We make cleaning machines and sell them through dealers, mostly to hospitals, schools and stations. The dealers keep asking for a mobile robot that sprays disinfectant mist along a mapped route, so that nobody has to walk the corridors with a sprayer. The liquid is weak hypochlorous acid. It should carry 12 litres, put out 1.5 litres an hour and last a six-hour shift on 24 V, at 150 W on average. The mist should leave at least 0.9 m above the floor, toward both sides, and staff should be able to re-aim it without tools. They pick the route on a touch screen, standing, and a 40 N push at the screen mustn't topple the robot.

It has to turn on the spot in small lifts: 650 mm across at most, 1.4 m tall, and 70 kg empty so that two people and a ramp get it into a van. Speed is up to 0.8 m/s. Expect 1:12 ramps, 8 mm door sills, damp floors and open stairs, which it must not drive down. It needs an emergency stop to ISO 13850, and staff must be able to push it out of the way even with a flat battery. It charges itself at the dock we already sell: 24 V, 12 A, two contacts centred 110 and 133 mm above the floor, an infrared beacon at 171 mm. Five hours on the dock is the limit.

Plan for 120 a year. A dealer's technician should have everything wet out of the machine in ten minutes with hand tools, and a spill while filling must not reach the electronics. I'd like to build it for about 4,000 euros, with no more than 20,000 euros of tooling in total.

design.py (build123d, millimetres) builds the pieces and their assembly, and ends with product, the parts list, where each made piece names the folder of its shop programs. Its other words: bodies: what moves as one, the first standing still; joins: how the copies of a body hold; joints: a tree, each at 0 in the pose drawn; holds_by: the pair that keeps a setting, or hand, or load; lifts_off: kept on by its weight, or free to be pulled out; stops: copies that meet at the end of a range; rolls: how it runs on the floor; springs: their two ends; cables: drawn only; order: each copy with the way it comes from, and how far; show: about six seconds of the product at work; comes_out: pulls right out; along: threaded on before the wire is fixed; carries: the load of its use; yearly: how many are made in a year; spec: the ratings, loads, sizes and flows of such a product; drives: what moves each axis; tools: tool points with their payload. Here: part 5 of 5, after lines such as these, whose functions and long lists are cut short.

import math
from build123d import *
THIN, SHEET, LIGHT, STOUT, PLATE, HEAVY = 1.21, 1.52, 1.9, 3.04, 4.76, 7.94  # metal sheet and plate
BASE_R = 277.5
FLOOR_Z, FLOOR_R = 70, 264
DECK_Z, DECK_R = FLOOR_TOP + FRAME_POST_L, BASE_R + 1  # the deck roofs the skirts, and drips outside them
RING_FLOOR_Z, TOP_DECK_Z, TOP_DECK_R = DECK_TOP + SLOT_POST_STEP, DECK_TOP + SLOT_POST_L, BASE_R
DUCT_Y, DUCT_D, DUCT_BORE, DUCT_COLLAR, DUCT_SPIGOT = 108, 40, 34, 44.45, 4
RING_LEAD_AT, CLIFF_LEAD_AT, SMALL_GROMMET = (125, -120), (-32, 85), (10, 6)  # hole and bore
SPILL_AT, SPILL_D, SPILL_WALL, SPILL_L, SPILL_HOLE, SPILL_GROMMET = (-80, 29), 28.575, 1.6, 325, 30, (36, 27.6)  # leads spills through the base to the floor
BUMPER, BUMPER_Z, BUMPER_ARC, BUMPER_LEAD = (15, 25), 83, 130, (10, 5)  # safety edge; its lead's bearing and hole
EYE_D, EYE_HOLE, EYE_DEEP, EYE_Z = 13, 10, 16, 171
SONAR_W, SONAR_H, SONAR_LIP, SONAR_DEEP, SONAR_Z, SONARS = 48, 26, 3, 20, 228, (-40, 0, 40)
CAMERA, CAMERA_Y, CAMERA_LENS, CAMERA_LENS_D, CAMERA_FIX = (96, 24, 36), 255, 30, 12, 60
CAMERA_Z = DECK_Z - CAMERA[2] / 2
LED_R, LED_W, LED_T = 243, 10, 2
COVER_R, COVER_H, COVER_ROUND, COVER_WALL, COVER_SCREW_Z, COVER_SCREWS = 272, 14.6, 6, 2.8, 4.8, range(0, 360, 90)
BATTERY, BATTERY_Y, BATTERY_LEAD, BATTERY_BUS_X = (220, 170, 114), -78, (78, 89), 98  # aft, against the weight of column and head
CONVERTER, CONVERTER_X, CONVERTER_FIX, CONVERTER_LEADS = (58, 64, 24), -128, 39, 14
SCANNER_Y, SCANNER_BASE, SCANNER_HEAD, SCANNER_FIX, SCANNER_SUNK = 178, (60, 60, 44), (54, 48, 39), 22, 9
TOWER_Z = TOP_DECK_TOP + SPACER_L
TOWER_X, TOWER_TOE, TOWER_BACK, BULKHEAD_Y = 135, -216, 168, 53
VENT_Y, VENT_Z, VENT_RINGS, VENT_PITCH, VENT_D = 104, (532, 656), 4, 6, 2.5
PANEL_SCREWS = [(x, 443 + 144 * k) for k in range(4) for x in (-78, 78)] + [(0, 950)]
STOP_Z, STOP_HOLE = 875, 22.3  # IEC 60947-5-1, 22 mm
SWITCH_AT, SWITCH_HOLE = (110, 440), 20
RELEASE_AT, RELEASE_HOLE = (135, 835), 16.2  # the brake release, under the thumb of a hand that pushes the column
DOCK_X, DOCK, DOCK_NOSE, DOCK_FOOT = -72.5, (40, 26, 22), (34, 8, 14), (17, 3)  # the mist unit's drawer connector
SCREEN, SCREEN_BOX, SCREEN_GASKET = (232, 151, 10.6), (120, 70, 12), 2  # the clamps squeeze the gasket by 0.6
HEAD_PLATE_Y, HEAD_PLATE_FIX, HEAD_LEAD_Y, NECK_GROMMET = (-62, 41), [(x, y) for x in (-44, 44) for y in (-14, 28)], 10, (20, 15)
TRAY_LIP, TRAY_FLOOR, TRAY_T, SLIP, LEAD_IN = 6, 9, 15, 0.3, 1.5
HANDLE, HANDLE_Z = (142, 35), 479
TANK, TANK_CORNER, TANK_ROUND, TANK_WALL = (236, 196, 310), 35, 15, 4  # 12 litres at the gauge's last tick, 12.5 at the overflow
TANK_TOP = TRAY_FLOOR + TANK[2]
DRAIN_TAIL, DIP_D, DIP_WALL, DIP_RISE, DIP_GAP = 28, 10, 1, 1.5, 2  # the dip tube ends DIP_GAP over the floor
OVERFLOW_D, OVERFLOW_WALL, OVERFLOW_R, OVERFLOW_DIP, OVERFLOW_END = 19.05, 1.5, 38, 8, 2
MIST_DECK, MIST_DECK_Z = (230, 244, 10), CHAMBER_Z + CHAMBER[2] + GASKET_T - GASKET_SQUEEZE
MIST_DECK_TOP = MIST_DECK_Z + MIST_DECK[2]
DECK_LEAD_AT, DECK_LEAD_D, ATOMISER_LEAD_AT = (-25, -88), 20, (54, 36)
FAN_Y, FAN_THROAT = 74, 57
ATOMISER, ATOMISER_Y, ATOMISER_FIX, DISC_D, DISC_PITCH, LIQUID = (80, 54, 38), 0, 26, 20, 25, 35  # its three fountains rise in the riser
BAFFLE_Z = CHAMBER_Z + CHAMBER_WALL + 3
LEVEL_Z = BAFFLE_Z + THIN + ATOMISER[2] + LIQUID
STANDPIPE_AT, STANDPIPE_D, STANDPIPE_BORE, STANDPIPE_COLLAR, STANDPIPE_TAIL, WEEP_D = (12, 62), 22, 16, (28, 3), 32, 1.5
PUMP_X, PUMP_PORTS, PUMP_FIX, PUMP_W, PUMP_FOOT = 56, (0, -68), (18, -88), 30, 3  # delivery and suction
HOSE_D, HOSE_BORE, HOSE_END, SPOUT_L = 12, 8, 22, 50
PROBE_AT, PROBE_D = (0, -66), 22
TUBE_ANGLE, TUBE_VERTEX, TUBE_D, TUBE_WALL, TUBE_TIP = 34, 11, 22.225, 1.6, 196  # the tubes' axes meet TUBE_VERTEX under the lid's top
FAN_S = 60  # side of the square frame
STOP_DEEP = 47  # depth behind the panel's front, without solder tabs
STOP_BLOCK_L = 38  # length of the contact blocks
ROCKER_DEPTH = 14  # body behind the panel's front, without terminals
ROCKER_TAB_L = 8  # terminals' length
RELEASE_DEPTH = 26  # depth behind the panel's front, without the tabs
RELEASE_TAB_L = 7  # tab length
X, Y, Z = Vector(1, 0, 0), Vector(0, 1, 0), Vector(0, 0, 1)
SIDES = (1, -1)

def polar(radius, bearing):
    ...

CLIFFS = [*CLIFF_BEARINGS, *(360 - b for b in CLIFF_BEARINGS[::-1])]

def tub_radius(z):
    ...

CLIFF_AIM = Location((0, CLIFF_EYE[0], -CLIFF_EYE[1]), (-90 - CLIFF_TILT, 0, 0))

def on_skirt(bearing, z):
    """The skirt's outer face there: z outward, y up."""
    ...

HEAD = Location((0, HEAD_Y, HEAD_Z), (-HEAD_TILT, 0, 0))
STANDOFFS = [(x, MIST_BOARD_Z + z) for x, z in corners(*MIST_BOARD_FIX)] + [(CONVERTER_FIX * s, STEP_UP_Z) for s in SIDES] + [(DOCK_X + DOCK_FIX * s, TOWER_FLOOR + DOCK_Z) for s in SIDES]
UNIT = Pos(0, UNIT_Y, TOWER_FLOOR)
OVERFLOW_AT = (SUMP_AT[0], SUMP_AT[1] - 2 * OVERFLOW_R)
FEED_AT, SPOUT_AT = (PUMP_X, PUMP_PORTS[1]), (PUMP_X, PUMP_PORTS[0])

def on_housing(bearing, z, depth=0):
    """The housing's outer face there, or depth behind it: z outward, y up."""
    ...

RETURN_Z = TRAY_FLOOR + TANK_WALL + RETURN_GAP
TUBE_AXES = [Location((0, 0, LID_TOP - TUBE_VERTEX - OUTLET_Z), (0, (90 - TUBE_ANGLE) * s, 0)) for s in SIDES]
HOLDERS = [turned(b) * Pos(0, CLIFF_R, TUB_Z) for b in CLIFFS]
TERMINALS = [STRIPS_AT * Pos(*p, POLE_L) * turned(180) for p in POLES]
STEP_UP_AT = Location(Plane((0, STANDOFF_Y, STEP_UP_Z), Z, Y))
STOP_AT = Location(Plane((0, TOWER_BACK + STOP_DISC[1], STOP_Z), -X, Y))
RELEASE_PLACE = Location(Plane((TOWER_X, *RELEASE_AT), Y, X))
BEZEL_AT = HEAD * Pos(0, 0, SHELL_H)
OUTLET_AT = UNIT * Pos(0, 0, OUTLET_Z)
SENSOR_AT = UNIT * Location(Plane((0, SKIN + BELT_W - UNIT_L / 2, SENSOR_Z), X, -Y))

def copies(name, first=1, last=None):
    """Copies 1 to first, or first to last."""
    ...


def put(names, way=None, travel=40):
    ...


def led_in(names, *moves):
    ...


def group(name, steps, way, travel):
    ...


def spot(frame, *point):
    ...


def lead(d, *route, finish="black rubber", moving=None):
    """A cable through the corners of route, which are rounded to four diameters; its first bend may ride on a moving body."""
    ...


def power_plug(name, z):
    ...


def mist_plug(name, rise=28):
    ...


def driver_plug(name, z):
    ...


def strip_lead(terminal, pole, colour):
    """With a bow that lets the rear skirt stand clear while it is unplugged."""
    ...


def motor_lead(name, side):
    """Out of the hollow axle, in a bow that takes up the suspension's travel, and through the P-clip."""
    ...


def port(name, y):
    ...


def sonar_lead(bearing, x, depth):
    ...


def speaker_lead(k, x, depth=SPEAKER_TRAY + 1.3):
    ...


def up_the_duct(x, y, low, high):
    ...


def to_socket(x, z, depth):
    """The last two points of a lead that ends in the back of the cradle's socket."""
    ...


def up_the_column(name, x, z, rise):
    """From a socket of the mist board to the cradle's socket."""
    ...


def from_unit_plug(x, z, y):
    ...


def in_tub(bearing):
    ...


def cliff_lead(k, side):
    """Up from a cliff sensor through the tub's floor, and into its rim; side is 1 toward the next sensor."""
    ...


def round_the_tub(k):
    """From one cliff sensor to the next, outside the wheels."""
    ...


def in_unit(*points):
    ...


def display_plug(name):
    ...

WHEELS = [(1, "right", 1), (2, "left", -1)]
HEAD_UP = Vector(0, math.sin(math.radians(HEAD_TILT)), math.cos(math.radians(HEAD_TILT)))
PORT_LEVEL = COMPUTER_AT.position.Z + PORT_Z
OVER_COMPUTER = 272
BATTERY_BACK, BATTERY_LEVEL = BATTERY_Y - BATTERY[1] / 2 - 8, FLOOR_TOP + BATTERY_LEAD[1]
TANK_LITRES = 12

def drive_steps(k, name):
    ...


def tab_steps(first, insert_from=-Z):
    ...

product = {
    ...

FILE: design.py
    "tools": [{"on": "Reservoir-1", "at": list(spot(UNIT, 0, 0, TRAY_FLOOR + TANK[2] / 2)), "payload_kg": TANK_LITRES}],
    "rolls": {"along": [0, 1, 0], "wheels": [*[[f"{name} wheel", f"Hub motor tyre-{k}"] for k, name, _ in WHEELS], *[[f"castor wheel {k}", f"Castor wheel-{k}"] for k in range(1, 5)]]},
    "carries": [{"on": ["Reservoir-1"], "newtons": 10 * TANK_LITRES}],
    # Rails. Each of the stop button's two contacts feeds a relay of its own, and the two relays lie in series. The button, like the safety edge,
    # opens a stop input of the driver at once, so that it brakes; half a second later the relays drop, which cuts drives and mist and lets the
    # springs close both brakes. The relays stay off until the computer, which stays on, is told at the screen to start them. It starts the first
    # only if the rail between them is dead, and enables the second only if the drive rail is still dead then, so a welded contact of either is
    # found. Enable first closes a third, small relay, fed by the stop button too, whose resistor charges the driver's capacitors.
    # The driver keeps the robot under 0.8 m/s, and the computer under 0.4 m/s near stairs, for which the cliff sensors are placed; the wheels' speed under drives is what the motors could do.
    # A lead is one line for all its cores, without its plugs and the ties that hold it to posts and column
    #   battery    24 V, 25 A fuse on the power board; charged at 12 A from the two strips through six diodes; its gauge reports by the CAN lead
    #   switched   24 V, 5 A fuse and main switch: converter, light ring, relay coils
    #   sense      24 V, one lead from the power board to the computer: start, enable, both stop contacts, the rails behind both relays, the dock's voltage
    #   release    24 V, 2 A fuse, from the battery ahead of main switch and relays: the button on the right cheek opens both brakes while it is held
    #   12 V       10 A from the converter: computer, which feeds scanner, camera, sonars, cliff sensors, docking eye, screen and speakers by their leads
    #   drives     24 V, 20 A peak, through the relays: motor driver; one lead to each hub motor carries phases, Hall and encoder lines and its
    #              brake's cores (0.75 A to open, 0.2 A to hold); the brakes' lead takes the driver's two brake outputs to the power board, where
    #              diodes join them with the release, and back to the motors' plugs; the safety edge's lead goes to the driver's second stop input
    #   mist       24 V, 7.5 A fuse, through the relays: mist board, which switches fan (0.3 A), pump (0.2 A) and the step-up converter (3.7 A)
    #   48 V       2 A from the step-up converter: atomiser
    #   5 V        0.5 A from the mist board: its controller, the two floats, the display board and its humidity sensor
    # All that goes to the mist unit passes the drawer connector: atomiser 2, fan 2, pump 2, floats 3 and display 7 poles.
    "cables": [
        lead(8, (BATTERY_LEAD[0], BATTERY_BACK, BATTERY_LEVEL), (BATTERY_LEAD[0], -238, BATTERY_LEVEL), (BATTERY_LEAD[0], -238, OVER_COMPUTER), *power_plug("battery", OVER_COMPUTER)[::-1], finish="red rubber"),
        lead(4, (BATTERY_BUS_X, BATTERY_BACK, BATTERY_LEVEL), (BATTERY_BUS_X, -200, BATTERY_LEVEL), (125, -200, 190), (125, -150, PORT_LEVEL), (125, -84, PORT_LEVEL), *port("battery", -84)[::-1], finish="blue rubber"),
        *[strip_lead(terminal, pole, colour) for terminal, pole, colour in zip(TERMINALS, (-1, 1), ("red rubber", "black rubber"))],
        lead(7, *power_plug("drives", 262), (-130, -110, 262), (-130, 95, 262), *driver_plug("supply", 185), finish="red rubber"),
        lead(3, *power_plug("run", 254), (-112, -70, 254), (-112, 96, 238), *driver_plug("run", 160), finish="yellow rubber"),
        lead(3, *[(*polar(r, BUMPER_LEAD[0]), BUMPER_Z) for r in (tub_radius(BUMPER_Z), 240)], (*polar(240, BUMPER_LEAD[0]), 150), *driver_plug("bumper", 150), finish="yellow rubber"),
        lead(3, *power_plug("sense", 256), port("sense", -84)[1] + Z * 33, *port("sense", -84)[::-1], finish="blue rubber"),
        lead(4, *power_plug("brakes", 280), (-104, -60, 280), (-104, 70, 280), (-50, 135, 235), *driver_plug("brakes", 200), finish="yellow rubber"),
        lead(4, *power_plug("release", 288), (60, 60, 288), *up_the_duct(11, 0, 288, 440), (50, 95, 500), (60, 100, 760), (70, *RELEASE_AT), spot(RELEASE_PLACE, 0, 0, -RELEASE_DEPTH - RELEASE_TAB_L), finish="red rubber"),
        *[lead(2.5, *round_the_tub(k), finish="blue rubber") for k in range(len(CLIFFS) - 1)],
        lead(2.5, *cliff_lead(-1, 1), in_tub(CLIFFS[-1] + 11), (-20, 225, FLOOR_Z - 3), (*CLIFF_LEAD_AT, FLOOR_Z - 13), *port("cliff", CLIFF_LEAD_AT[1])[::-1], finish="blue rubber"),
        *[motor_lead(name, s) for _, name, s in WHEELS],
        lead(4, *port("bus", 135), (30, 150, PORT_LEVEL - 14), *driver_plug("bus", 180), finish="blue rubber"),
        lead(4, *power_plug("converter", 244), *[(CONVERTER_X - CONVERTER_LEADS, y, z) for y, z in ((-90, 244), (-62, 218), (-CONVERTER[1] / 2, 218))], finish="red rubber"),
        lead(4, (CONVERTER_X + CONVERTER_LEADS, -CONVERTER[1] / 2, PORT_LEVEL), (CONVERTER_X + CONVERTER_LEADS, -84, PORT_LEVEL), *port("supply", -84)[::-1], finish="yellow rubber"),
        lead(3, (0, EYE_DEEP - BASE_R, EYE_Z), (0, -238, EYE_Z), (10, -222, 250), port("eye", -84)[1] + Z * 27, *port("eye", -84)[::-1]),
        lead(4, *power_plug("ring", 266), (62, -132, 266), (*RING_LEAD_AT, 266), (*RING_LEAD_AT, 358), (*polar(LED_R - 32, 130), 358), (*polar(LED_R - LED_W / 2, 130), RING_FLOOR_Z + LIGHT + 2.5)),
        lead(4, *port("scanner", 95), (22, 120, 272), (22, SCANNER_Y - SCANNER_BASE[1] / 2, 272), finish="blue rubber"),
        lead(4, *port("camera", 100), (78, 218, CAMERA_Z), (30, 218, CAMERA_Z), (30, CAMERA_Y - CAMERA[1] / 2, CAMERA_Z)),
        lead(3, *port("sonar", 120), *sonar_lead(SONARS[2], -10, 55)[::-1], finish="yellow rubber"),
        *[lead(3, *sonar_lead(a, 10, 45), *sonar_lead(b, -10, 45)[::-1], finish="yellow rubber") for a, b in zip(SONARS[::-1], SONARS[1::-1])],
        lead(5, *power_plug("stop", OVER_COMPUTER), *up_the_duct(-8, -8, OVER_COMPUTER, 420), (-40, 135, 480), (-40, 135, 780), spot(STOP_AT, 5, 820 - STOP_Z, 8 - STOP_DEEP), spot(STOP_AT, 5, -STOP_BLOCK_L / 2, 8 - STOP_DEEP), finish="yellow rubber"),
        lead(4, *power_plug("switch", OVER_COMPUTER + 7), *up_the_duct(0, -12, OVER_COMPUTER + 7, 415), (45, 82, SWITCH_AT[1]), (85, *SWITCH_AT), (TOWER_X - ROCKER_DEPTH - ROCKER_TAB_L, *SWITCH_AT), finish="red rubber"),
        lead(5, *power_plug("mist", OVER_COMPUTER - 8), *up_the_duct(8, -8, OVER_COMPUTER - 8, 560), mist_plug("supply", 37)[1] - Z * 45, *mist_plug("supply", 37)[::-1], finish="red rubber"),
        lead(4, *port("link", DUCT_Y), (0, DUCT_Y, 560), mist_plug("link", 37)[1] - Z * 45, *mist_plug("link", 37)[::-1], finish="blue rubber"),

        lead(5, *port("screen", DUCT_Y + 8), (-10, DUCT_Y + 8, 430), (-10, 148, 500), (42, 142, 800), (42, 142, 960), spot(HEAD, 0, HEAD_LEAD_Y, -60), spot(BEZEL_AT, 0, HEAD_LEAD_Y, -SCREEN_BOX[2])),
        lead(3, *port("sound", DUCT_Y + 8), (10, DUCT_Y + 8, 430), (60, 125, 520), (92, VENT_Y - 3, 590), speaker_lead(0, -3, 42), speaker_lead(0, -3)),
        lead(3, speaker_lead(0, 3), speaker_lead(1, -3)),
        lead(4, *mist_plug("atomiser", 22), spot(STEP_UP_AT, 80, 0, 22), spot(STEP_UP_AT, 50, 0, 12), spot(STEP_UP_AT, CONVERTER[0] / 2, 0, 12), finish="red rubber"),
        lead(4, spot(STEP_UP_AT, CONVERTER[0] / 2, -CONVERTER_LEADS, 12), spot(STEP_UP_AT, 55, -CONVERTER_LEADS, 12), (DOCK_X - 14, 96, 620), *to_socket(-14, -4, 33)),
        lead(3, *up_the_column("fan", 14, -4, 20), finish="red rubber"),
        lead(3, *up_the_column("pump", 7, 4, 27)),
        lead(4, *up_the_column("probe", 0, -4, 34)),
        lead(4, *up_the_column("display", -7, 4, 41), finish="blue rubber"),
        lead(4, *from_unit_plug(7, 5, 68), *in_unit((-48, 52, 497), (*ATOMISER_LEAD_AT, 497), (*ATOMISER_LEAD_AT, 418), (34, 18, 398), (34, 18, BAFFLE_Z + THIN + ATOMISER[2]))),
        lead(3, *from_unit_plug(14, -2, FAN_Y), *in_unit((-FAN_S / 2, FAN_Y, MIST_DECK_TOP + 3)), finish="red rubber"),
        lead(3, *from_unit_plug(0, -2, 40), *in_unit((-52, 0, 482), (-38, -46, 482), (PUMP_X - PUMP_W / 2 + 2.3, -40, 482))),
        lead(4, *from_unit_plug(-7, 5, 40), *in_unit((DECK_LEAD_AT[0] + 3, DECK_LEAD_AT[1] + 4, 492), (DECK_LEAD_AT[0] + 3, DECK_LEAD_AT[1] + 4, 390), (*PROBE_AT, 357), (*PROBE_AT, TANK_TOP + 16))),
        lead(4, *from_unit_plug(-14, -2, 40), *in_unit((DECK_LEAD_AT[0] - 3, DECK_LEAD_AT[1] - 3, 469), (DECK_LEAD_AT[0] - 3, DECK_LEAD_AT[1] - 3, 375), (-18, -108, 335), (-76, -112, 230), (-76, -112, 28)), *display_plug("link"), finish="blue rubber"),
        lead(2, *[spot(SENSOR_AT, 0, -down, 3 - EYE_DEEP) for down in (EYE_HOLE / 2, 18)], *in_unit((72, -112, 160), (72, -112, 28)), *display_plug("sensor")),
    ],
    "order": [
        put("Floor plate-1"), put(copies("Castor spacer", 12), Z), put(copies("Castor mount", 4), Z), put(copies("Mount screw", 12), Z),
        put(copies("Guide shaft", 4), Z), put(copies("Guide screw", 4), -Z), put(copies("Bump washer", 4), Z, 140),
        *[step for k, name, _ in WHEELS for step in drive_steps(k, name)],
        put(copies("Wheel spring", 4), Z, 90), put(copies("Bump washer", 5, 8), Z), put(copies("Spring seat", 4), Z),
        put(["Spill grommet-1", "Deck grommet-1"], Z), put(copies("Battery rail", 2), Z), put(copies("Bracket screw", 5, 8), Z, 130), put("Battery-1", Z, 140),
        *[step for k in (1, 2) for step in group(f"bracket {k}", [put(f"Battery bracket-{k}"), put(f"Battery pad-{k}", -Z, 130)], Z, 140)], put(copies("Bracket screw", 4), Z, 130),
        put("Motor driver-1", Z, 130), put(copies("Driver screw", 4), Z),
        *group("equipment deck", [put("Equipment deck-1"), *[put([f"P-clip band-{k}", f"P-clip liner-{k}"], -Z) for k in (1, 2)], put(copies("Clip screw", 2), -Z)], Z, 40),
        put(copies("Guide screw", 5, 8), Z),  # the shafts' screws are tightened with the carriers on, which sets the shafts parallel
        put(copies("Board standoff", 6), Z), put("Power board-1", Z), put(copies("Power board screw", 6), Z),
        put(["Computer-1", "Converter-1"], Z), put(copies("Computer screw", 4) + copies("Converter screw", 2), Z, 60),
        put(copies("Frame post", 4), Z, 200), put(copies("Frame screw", 4), -Z, 80),
        *group("scanner deck", [
            put("Scanner deck-1"), put(copies("Slot post", 4), Z), put(copies("Slot post screw", 4), -Z),
            *group("scanner", [put("Scanner hanger-1"), put("Laser scanner-1", Z, 60), put(copies("Hanger floor screw", 4), -Z)], -Z, 60), put(copies("Hanger screw", 4), -Z, 60),
            put("Depth camera-1", -Z), put(copies("Camera screw", 2), Z), put(["Deck seal-1", "Deck gland-1"], Z)], Z, 80),
        put(copies("Frame screw", 5, 8), Z),
        put(copies("Tub standoff", len(CLIFFS)), -Z, 80),
        *group("tub", [put("Lower tub-1"), put("Safety edge-1", Y, 200), put(copies("Cliff holder", len(CLIFFS)), -Z),
                       *[put(f"Cliff sensor-{k}", (p * CLIFF_AIM).z_axis.direction) for k, p in enumerate(HOLDERS, 1)]], -Z, 160),
        put(copies("Tub screw", len(CLIFFS)), -Z, 70),
        *[put([f"Castor {part}-{k}" for part in ("plate", "fork", "wheel")], -Z, 70) for k in range(1, 5)],
        *[led_in(copies("Castor screw", 16)[k::2], -Z * 44, X * 10 * s, -Z * 50) for k, s in enumerate(SIDES)],
        *group("front skirt", [put("Front skirt-1"), *tab_steps(1), put("Camera window-1", Y), *[put(f"Sonar-{k}", on_skirt(b, 0).z_dir) for k, b in enumerate(SONARS, 1)]], Y, 300),
        *group("right skirt", [put("Right skirt-1"), *tab_steps(3)], X, 100), *group("left skirt", [put("Left skirt-1"), *tab_steps(5)], -X, 100),
        *group("rear skirt", [put("Rear skirt-1"), *tab_steps(7), put([*copies("Charging strip", 2), "Docking eye-1"], -Y), put("Strip carrier-1", Y),
                              put(copies("Strip screw", 4) + copies("Strip post", 2), Y), *[put(copies(name, 2), Y) for name in ("Ring terminal", "Terminal washer", "Terminal screw")]], -Y, 300),
        put(copies("Skirt screw", 6) + copies("Service screw", 2), Z), put("Cable duct-1", Z),
        *group("light ring", [put("Ring floor-1"), put(["LED strip-1", "Ring grommet-1"], Z),
                              *[step for k in (1, 2) for step in group(f"ring half {k}", [put(f"Light ring-{k}"), *tab_steps(7 + 2 * k, Z)], Z, 40)], put(copies("Ring screw", 4), -Z), put("Ring seal-1", Z)], Z, 70),
        *group("top deck", [put("Top deck-1"), put(copies("Deck nut", 6), -Z), put(copies("Cover block", 4), Z), put(copies("Block screw", 8), Z)], Z, 40),
        put(copies("Slot post screw", 5, 8), Z), put(copies("Tower spacer", 6), Z), put("Spill pipe-1", Z, 340),
        *group("top cover", [put("Top cover-1"), put("Cover seal-1", -Z)], Z, 40),
        *[put(f"Cover screw-{k}", (*polar(1, b), 0)) for k, b in enumerate(COVER_SCREWS, 1)],
        *group("cradle", [
            put("Cradle floor-1"), put("Bulkhead-1", Z), put("Right cheek-1", X), put("Left cheek-1", -X), put("Neck brace-1", Y),
            *group("head plate", [put("Head plate-1"), put(copies("Neck nut", 4), -HEAD_UP)], HEAD_UP, 40),
            *[led_in([f"Panel nut-{k}"], -Y * 20, -X * x - Z * 30 * (not x), Y * 40) for k, (x, _) in enumerate(PANEL_SCREWS, 1)], put(copies("Bulkhead standoff", len(STANDOFFS)), -Y),
            *[put([f"{size} bar-{k}" for size in ("Upper", "Middle", "Lower")], X * s) for k, _, s in WHEELS],
            *[led_in(copies("Bar screw", 6 * k - 5, 6 * k)[behind::2], -X * 110 * s, way * 300) for k, _, s in WHEELS for behind, way in enumerate((Y, -Y))]], Z, 40),
        put(copies("Tower bolt", 4), Z, 600), *[led_in([f"Tower bolt-{k + 4}"], Z * 100, X * 80 * s, Y * 60) for k, _, s in WHEELS],
        *[led_in([f"Speaker {part}-{k}" for part in ("basket", "cone", "gasket", "terminals")], -X * 110 * s, Y * 110) for k, _, s in WHEELS],
        *[led_in([f"Vent membrane-{k}"], -X * 110 * s, Y * 110) for k, _, s in WHEELS],
        put(["Main switch body-1", "Main switch rocker-1"], X), put(["Brake release body-1", "Brake release button-1"], X), led_in(["Brake release nut-1"], -X * 90, Y * 60),
        led_in(["Cradle socket-1"], Y * 45, X * -DOCK_X, Y * 110), led_in(copies("Socket screw", 2), Y * 30, X * -DOCK_X, Y * 100), put("Socket seal-1", -Y),
        put(["Mist board-1", "Step-up converter-1"], Y, 130), put(copies("Mist board screw", 4) + copies("Step-up screw", 2), Y, 130),
        *group("back panel", [put("Back panel-1"), put("Stop disc-1", Y), put(["Emergency stop body-1", "Emergency stop head-1"], Y), put("Emergency stop nut-1", -Y), put("Emergency stop contacts-1", -Y)], Y, 70),
        put(copies("Panel screw", 9), Y),
        put("Neck grommet-1", HEAD_UP), put("Head shell-1", HEAD_UP), put("Head frame-1", HEAD_UP), put(copies("Neck screw", 4), HEAD_UP),
        *group("bezel", [put("Bezel-1"), put("Screen gasket-1", -HEAD_UP), put("Touch screen-1", -HEAD_UP), put(copies("Screen clamp", 2), -HEAD_UP),
                         put(copies("Screen screw", 4) + copies("Head standoff", 4), -HEAD_UP)], HEAD_UP, 50),
        put(copies("Head screw", 4), -HEAD_UP),
        {"group": "mist unit", "steps": [
            put("Drip tray-1"), put("Reservoir-1", Z), {"group": "drain", "steps": [put("Drain socket-1"), put("Dip tube-1", -X)]}, led_in(["@drain"], X * DRAIN_TAIL, (X + Z) * 40),
            put("Filler neck-1", Z), put([*copies("Pipe grommet", 3), "Hose grommet-1", "Overflow grommet-1"], Z), put("Overflow pipe-1", Z),
            put("Level probe-1", Z, 300), put(copies("Tie post", 4), Z, 320), put(copies("Tie screw", 4), -Z),
            *group("lower housing", [put("Lower housing-1"), put("Housing belt-1", Z), put("Sensor tab-1", Y), put("Humidity sensor-1", -Y), put(copies("Display standoff", 4), Y), put(copies("Display screw", 4), -Y),
                                     put("Display board-1", Y), put(copies("Display board screw", 4), Y), put("Display hood-1", Y), put("Display lens-1", -Y)], Z, 520),
            put("Chamber pad-1", Z), *group("chamber", [put("Mist chamber-1"), put("Standpipe-1", Z, 160), put("Return tube-1", -Z), put(copies("Chamber nut", 4), Z)], Z, 500),
            put("Chamber gasket-1", Z), put(copies("Chamber washer", 4), Z),
            *group("mist deck", [
                put("Mist deck-1"), put("Riser-1", Z), put("Riser O-ring-1", Z), put("Unit plug-1", Z), put(copies("Plug screw", 2), Z),
                put("Atomiser gland-1", Z), put(["Fan frame-1", "Fan rotor-1"], Z), put(copies("Fan screw", 2), Z, 60),
                *group("atomiser", [put("Baffle-1"), put(copies("Baffle nut", 2), -Z), put("Atomiser-1", -Y, 70), put(copies("Atomiser screw", 2), -Z)], -Z, 40),
                put(copies("Baffle screw", 2), Z, 60)], Z, 210),
            put(copies("Chamber screw", 4), Z), put(copies("Tie sleeve", 4), Z, 70), put("Pump O-ring-1", Z),
            *group("pump", [put("Pump-1"), put(["Feed hose-1", "Delivery hose-1"], -Z), put(copies("Hose clip", 2), -Z, 430)], Z, 500), put(copies("Pump screw", 2), Z, 60),
            *group("upper housing", [put("Upper housing-1"), put("Housing collar-1", Z), *[put(f"Handle cup-{k}", -on_housing(b, HANDLE_Z).z_dir) for k, b in enumerate((90, 180, 270), 1)]], Z, 360),
            *group("lid", [put("Unit lid-1"), put("Filler funnel-1", -Z)], Z, 50), put(copies("Tie screw", 5, 8), Z),
            put([f"Level gauge {part}-1" for part in ("body", "pointer", "glass")], Z, 520),
            *group("filler cap", [put("Filler cap-1"), put("Filler O-ring-1", -Z)], Z, 40)]},
        put("@mist unit", -Y, 320),
        *[step for k in range(1, 7) for way in [X if k < 4 else -X] for step in group(f"clamp {k}", [put(f"Clamp screw-{k}"), put(f"Clamp nut-{k}", -way)], way, 40)],
        *group("outlet", [put("Outlet cap-1"), put("Outlet O-ring-1", -Z), *[put(f"Mist tube-{k}", axis.z_axis.direction) for k, axis in enumerate(TUBE_AXES, 1)]], Z, 60),
    ],
    "show": [  # the outlet is aimed by hand
        {"light": True, "seconds": 0.4},
        {"move": {"outlet": 45, "mist fan": 1440}, "seconds": 1},
        {"move": {"roll": 600, "mist fan": 4320}, "seconds": 1.8},
        {"move": {"right suspension": 8, "left suspension": 8, "outlet": -45, "mist fan": 5760}, "seconds": 1},
        {"move": {"right suspension": 0, "left suspension": 0, "outlet": 0, **{f"castor swivel {k}": 180 for k in range(1, 5)}, "mist fan": 7200}, "seconds": 1},
        {"move": {"roll": 0, "mist fan": 10080}, "seconds": 1.8},
    ],
    "spec": {
        "size": [2 * DECK_R, 2 * BASE_R + 10, 1270],
        "grams": 55000,
        "volts": 24, "watts": 150, "run_hours": 6,  # the mean draw, with the mist on for 70% of the time
        "flows": [
            {"of": "air", "bar": 0.0015, "in": list(spot(UNIT, 0, FAN_Y, MIST_DECK_Z + 2)), "out": list(spot(OUTLET_AT * TUBE_AXES[0], 0, 0, TUBE_TIP - 5)), "bore": 10},
            {"of": "water", "bar": 0.05, "in": list(spot(UNIT, *FEED_AT, HOSE_END + 5)), "out": list(spot(UNIT, *SPOUT_AT, MIST_DECK_TOP - SPOUT_L + 3)), "bore": 5},
            {"of": "water", "bar": 0.001, "in": list(spot(UNIT, *STANDPIPE_AT, LEVEL_Z - 3)), "out": list(spot(UNIT, *STANDPIPE_AT, RETURN_Z + 3)), "bore": 12},
            {"of": "water", "bar": 0.001, "in": list(spot(UNIT, *OVERFLOW_AT, TANK_TOP - OVERFLOW_DIP + 3)), "out": [*SPILL_AT, TOWER_Z - SPILL_L + 3], "bore": 15},
        ],
    },
}
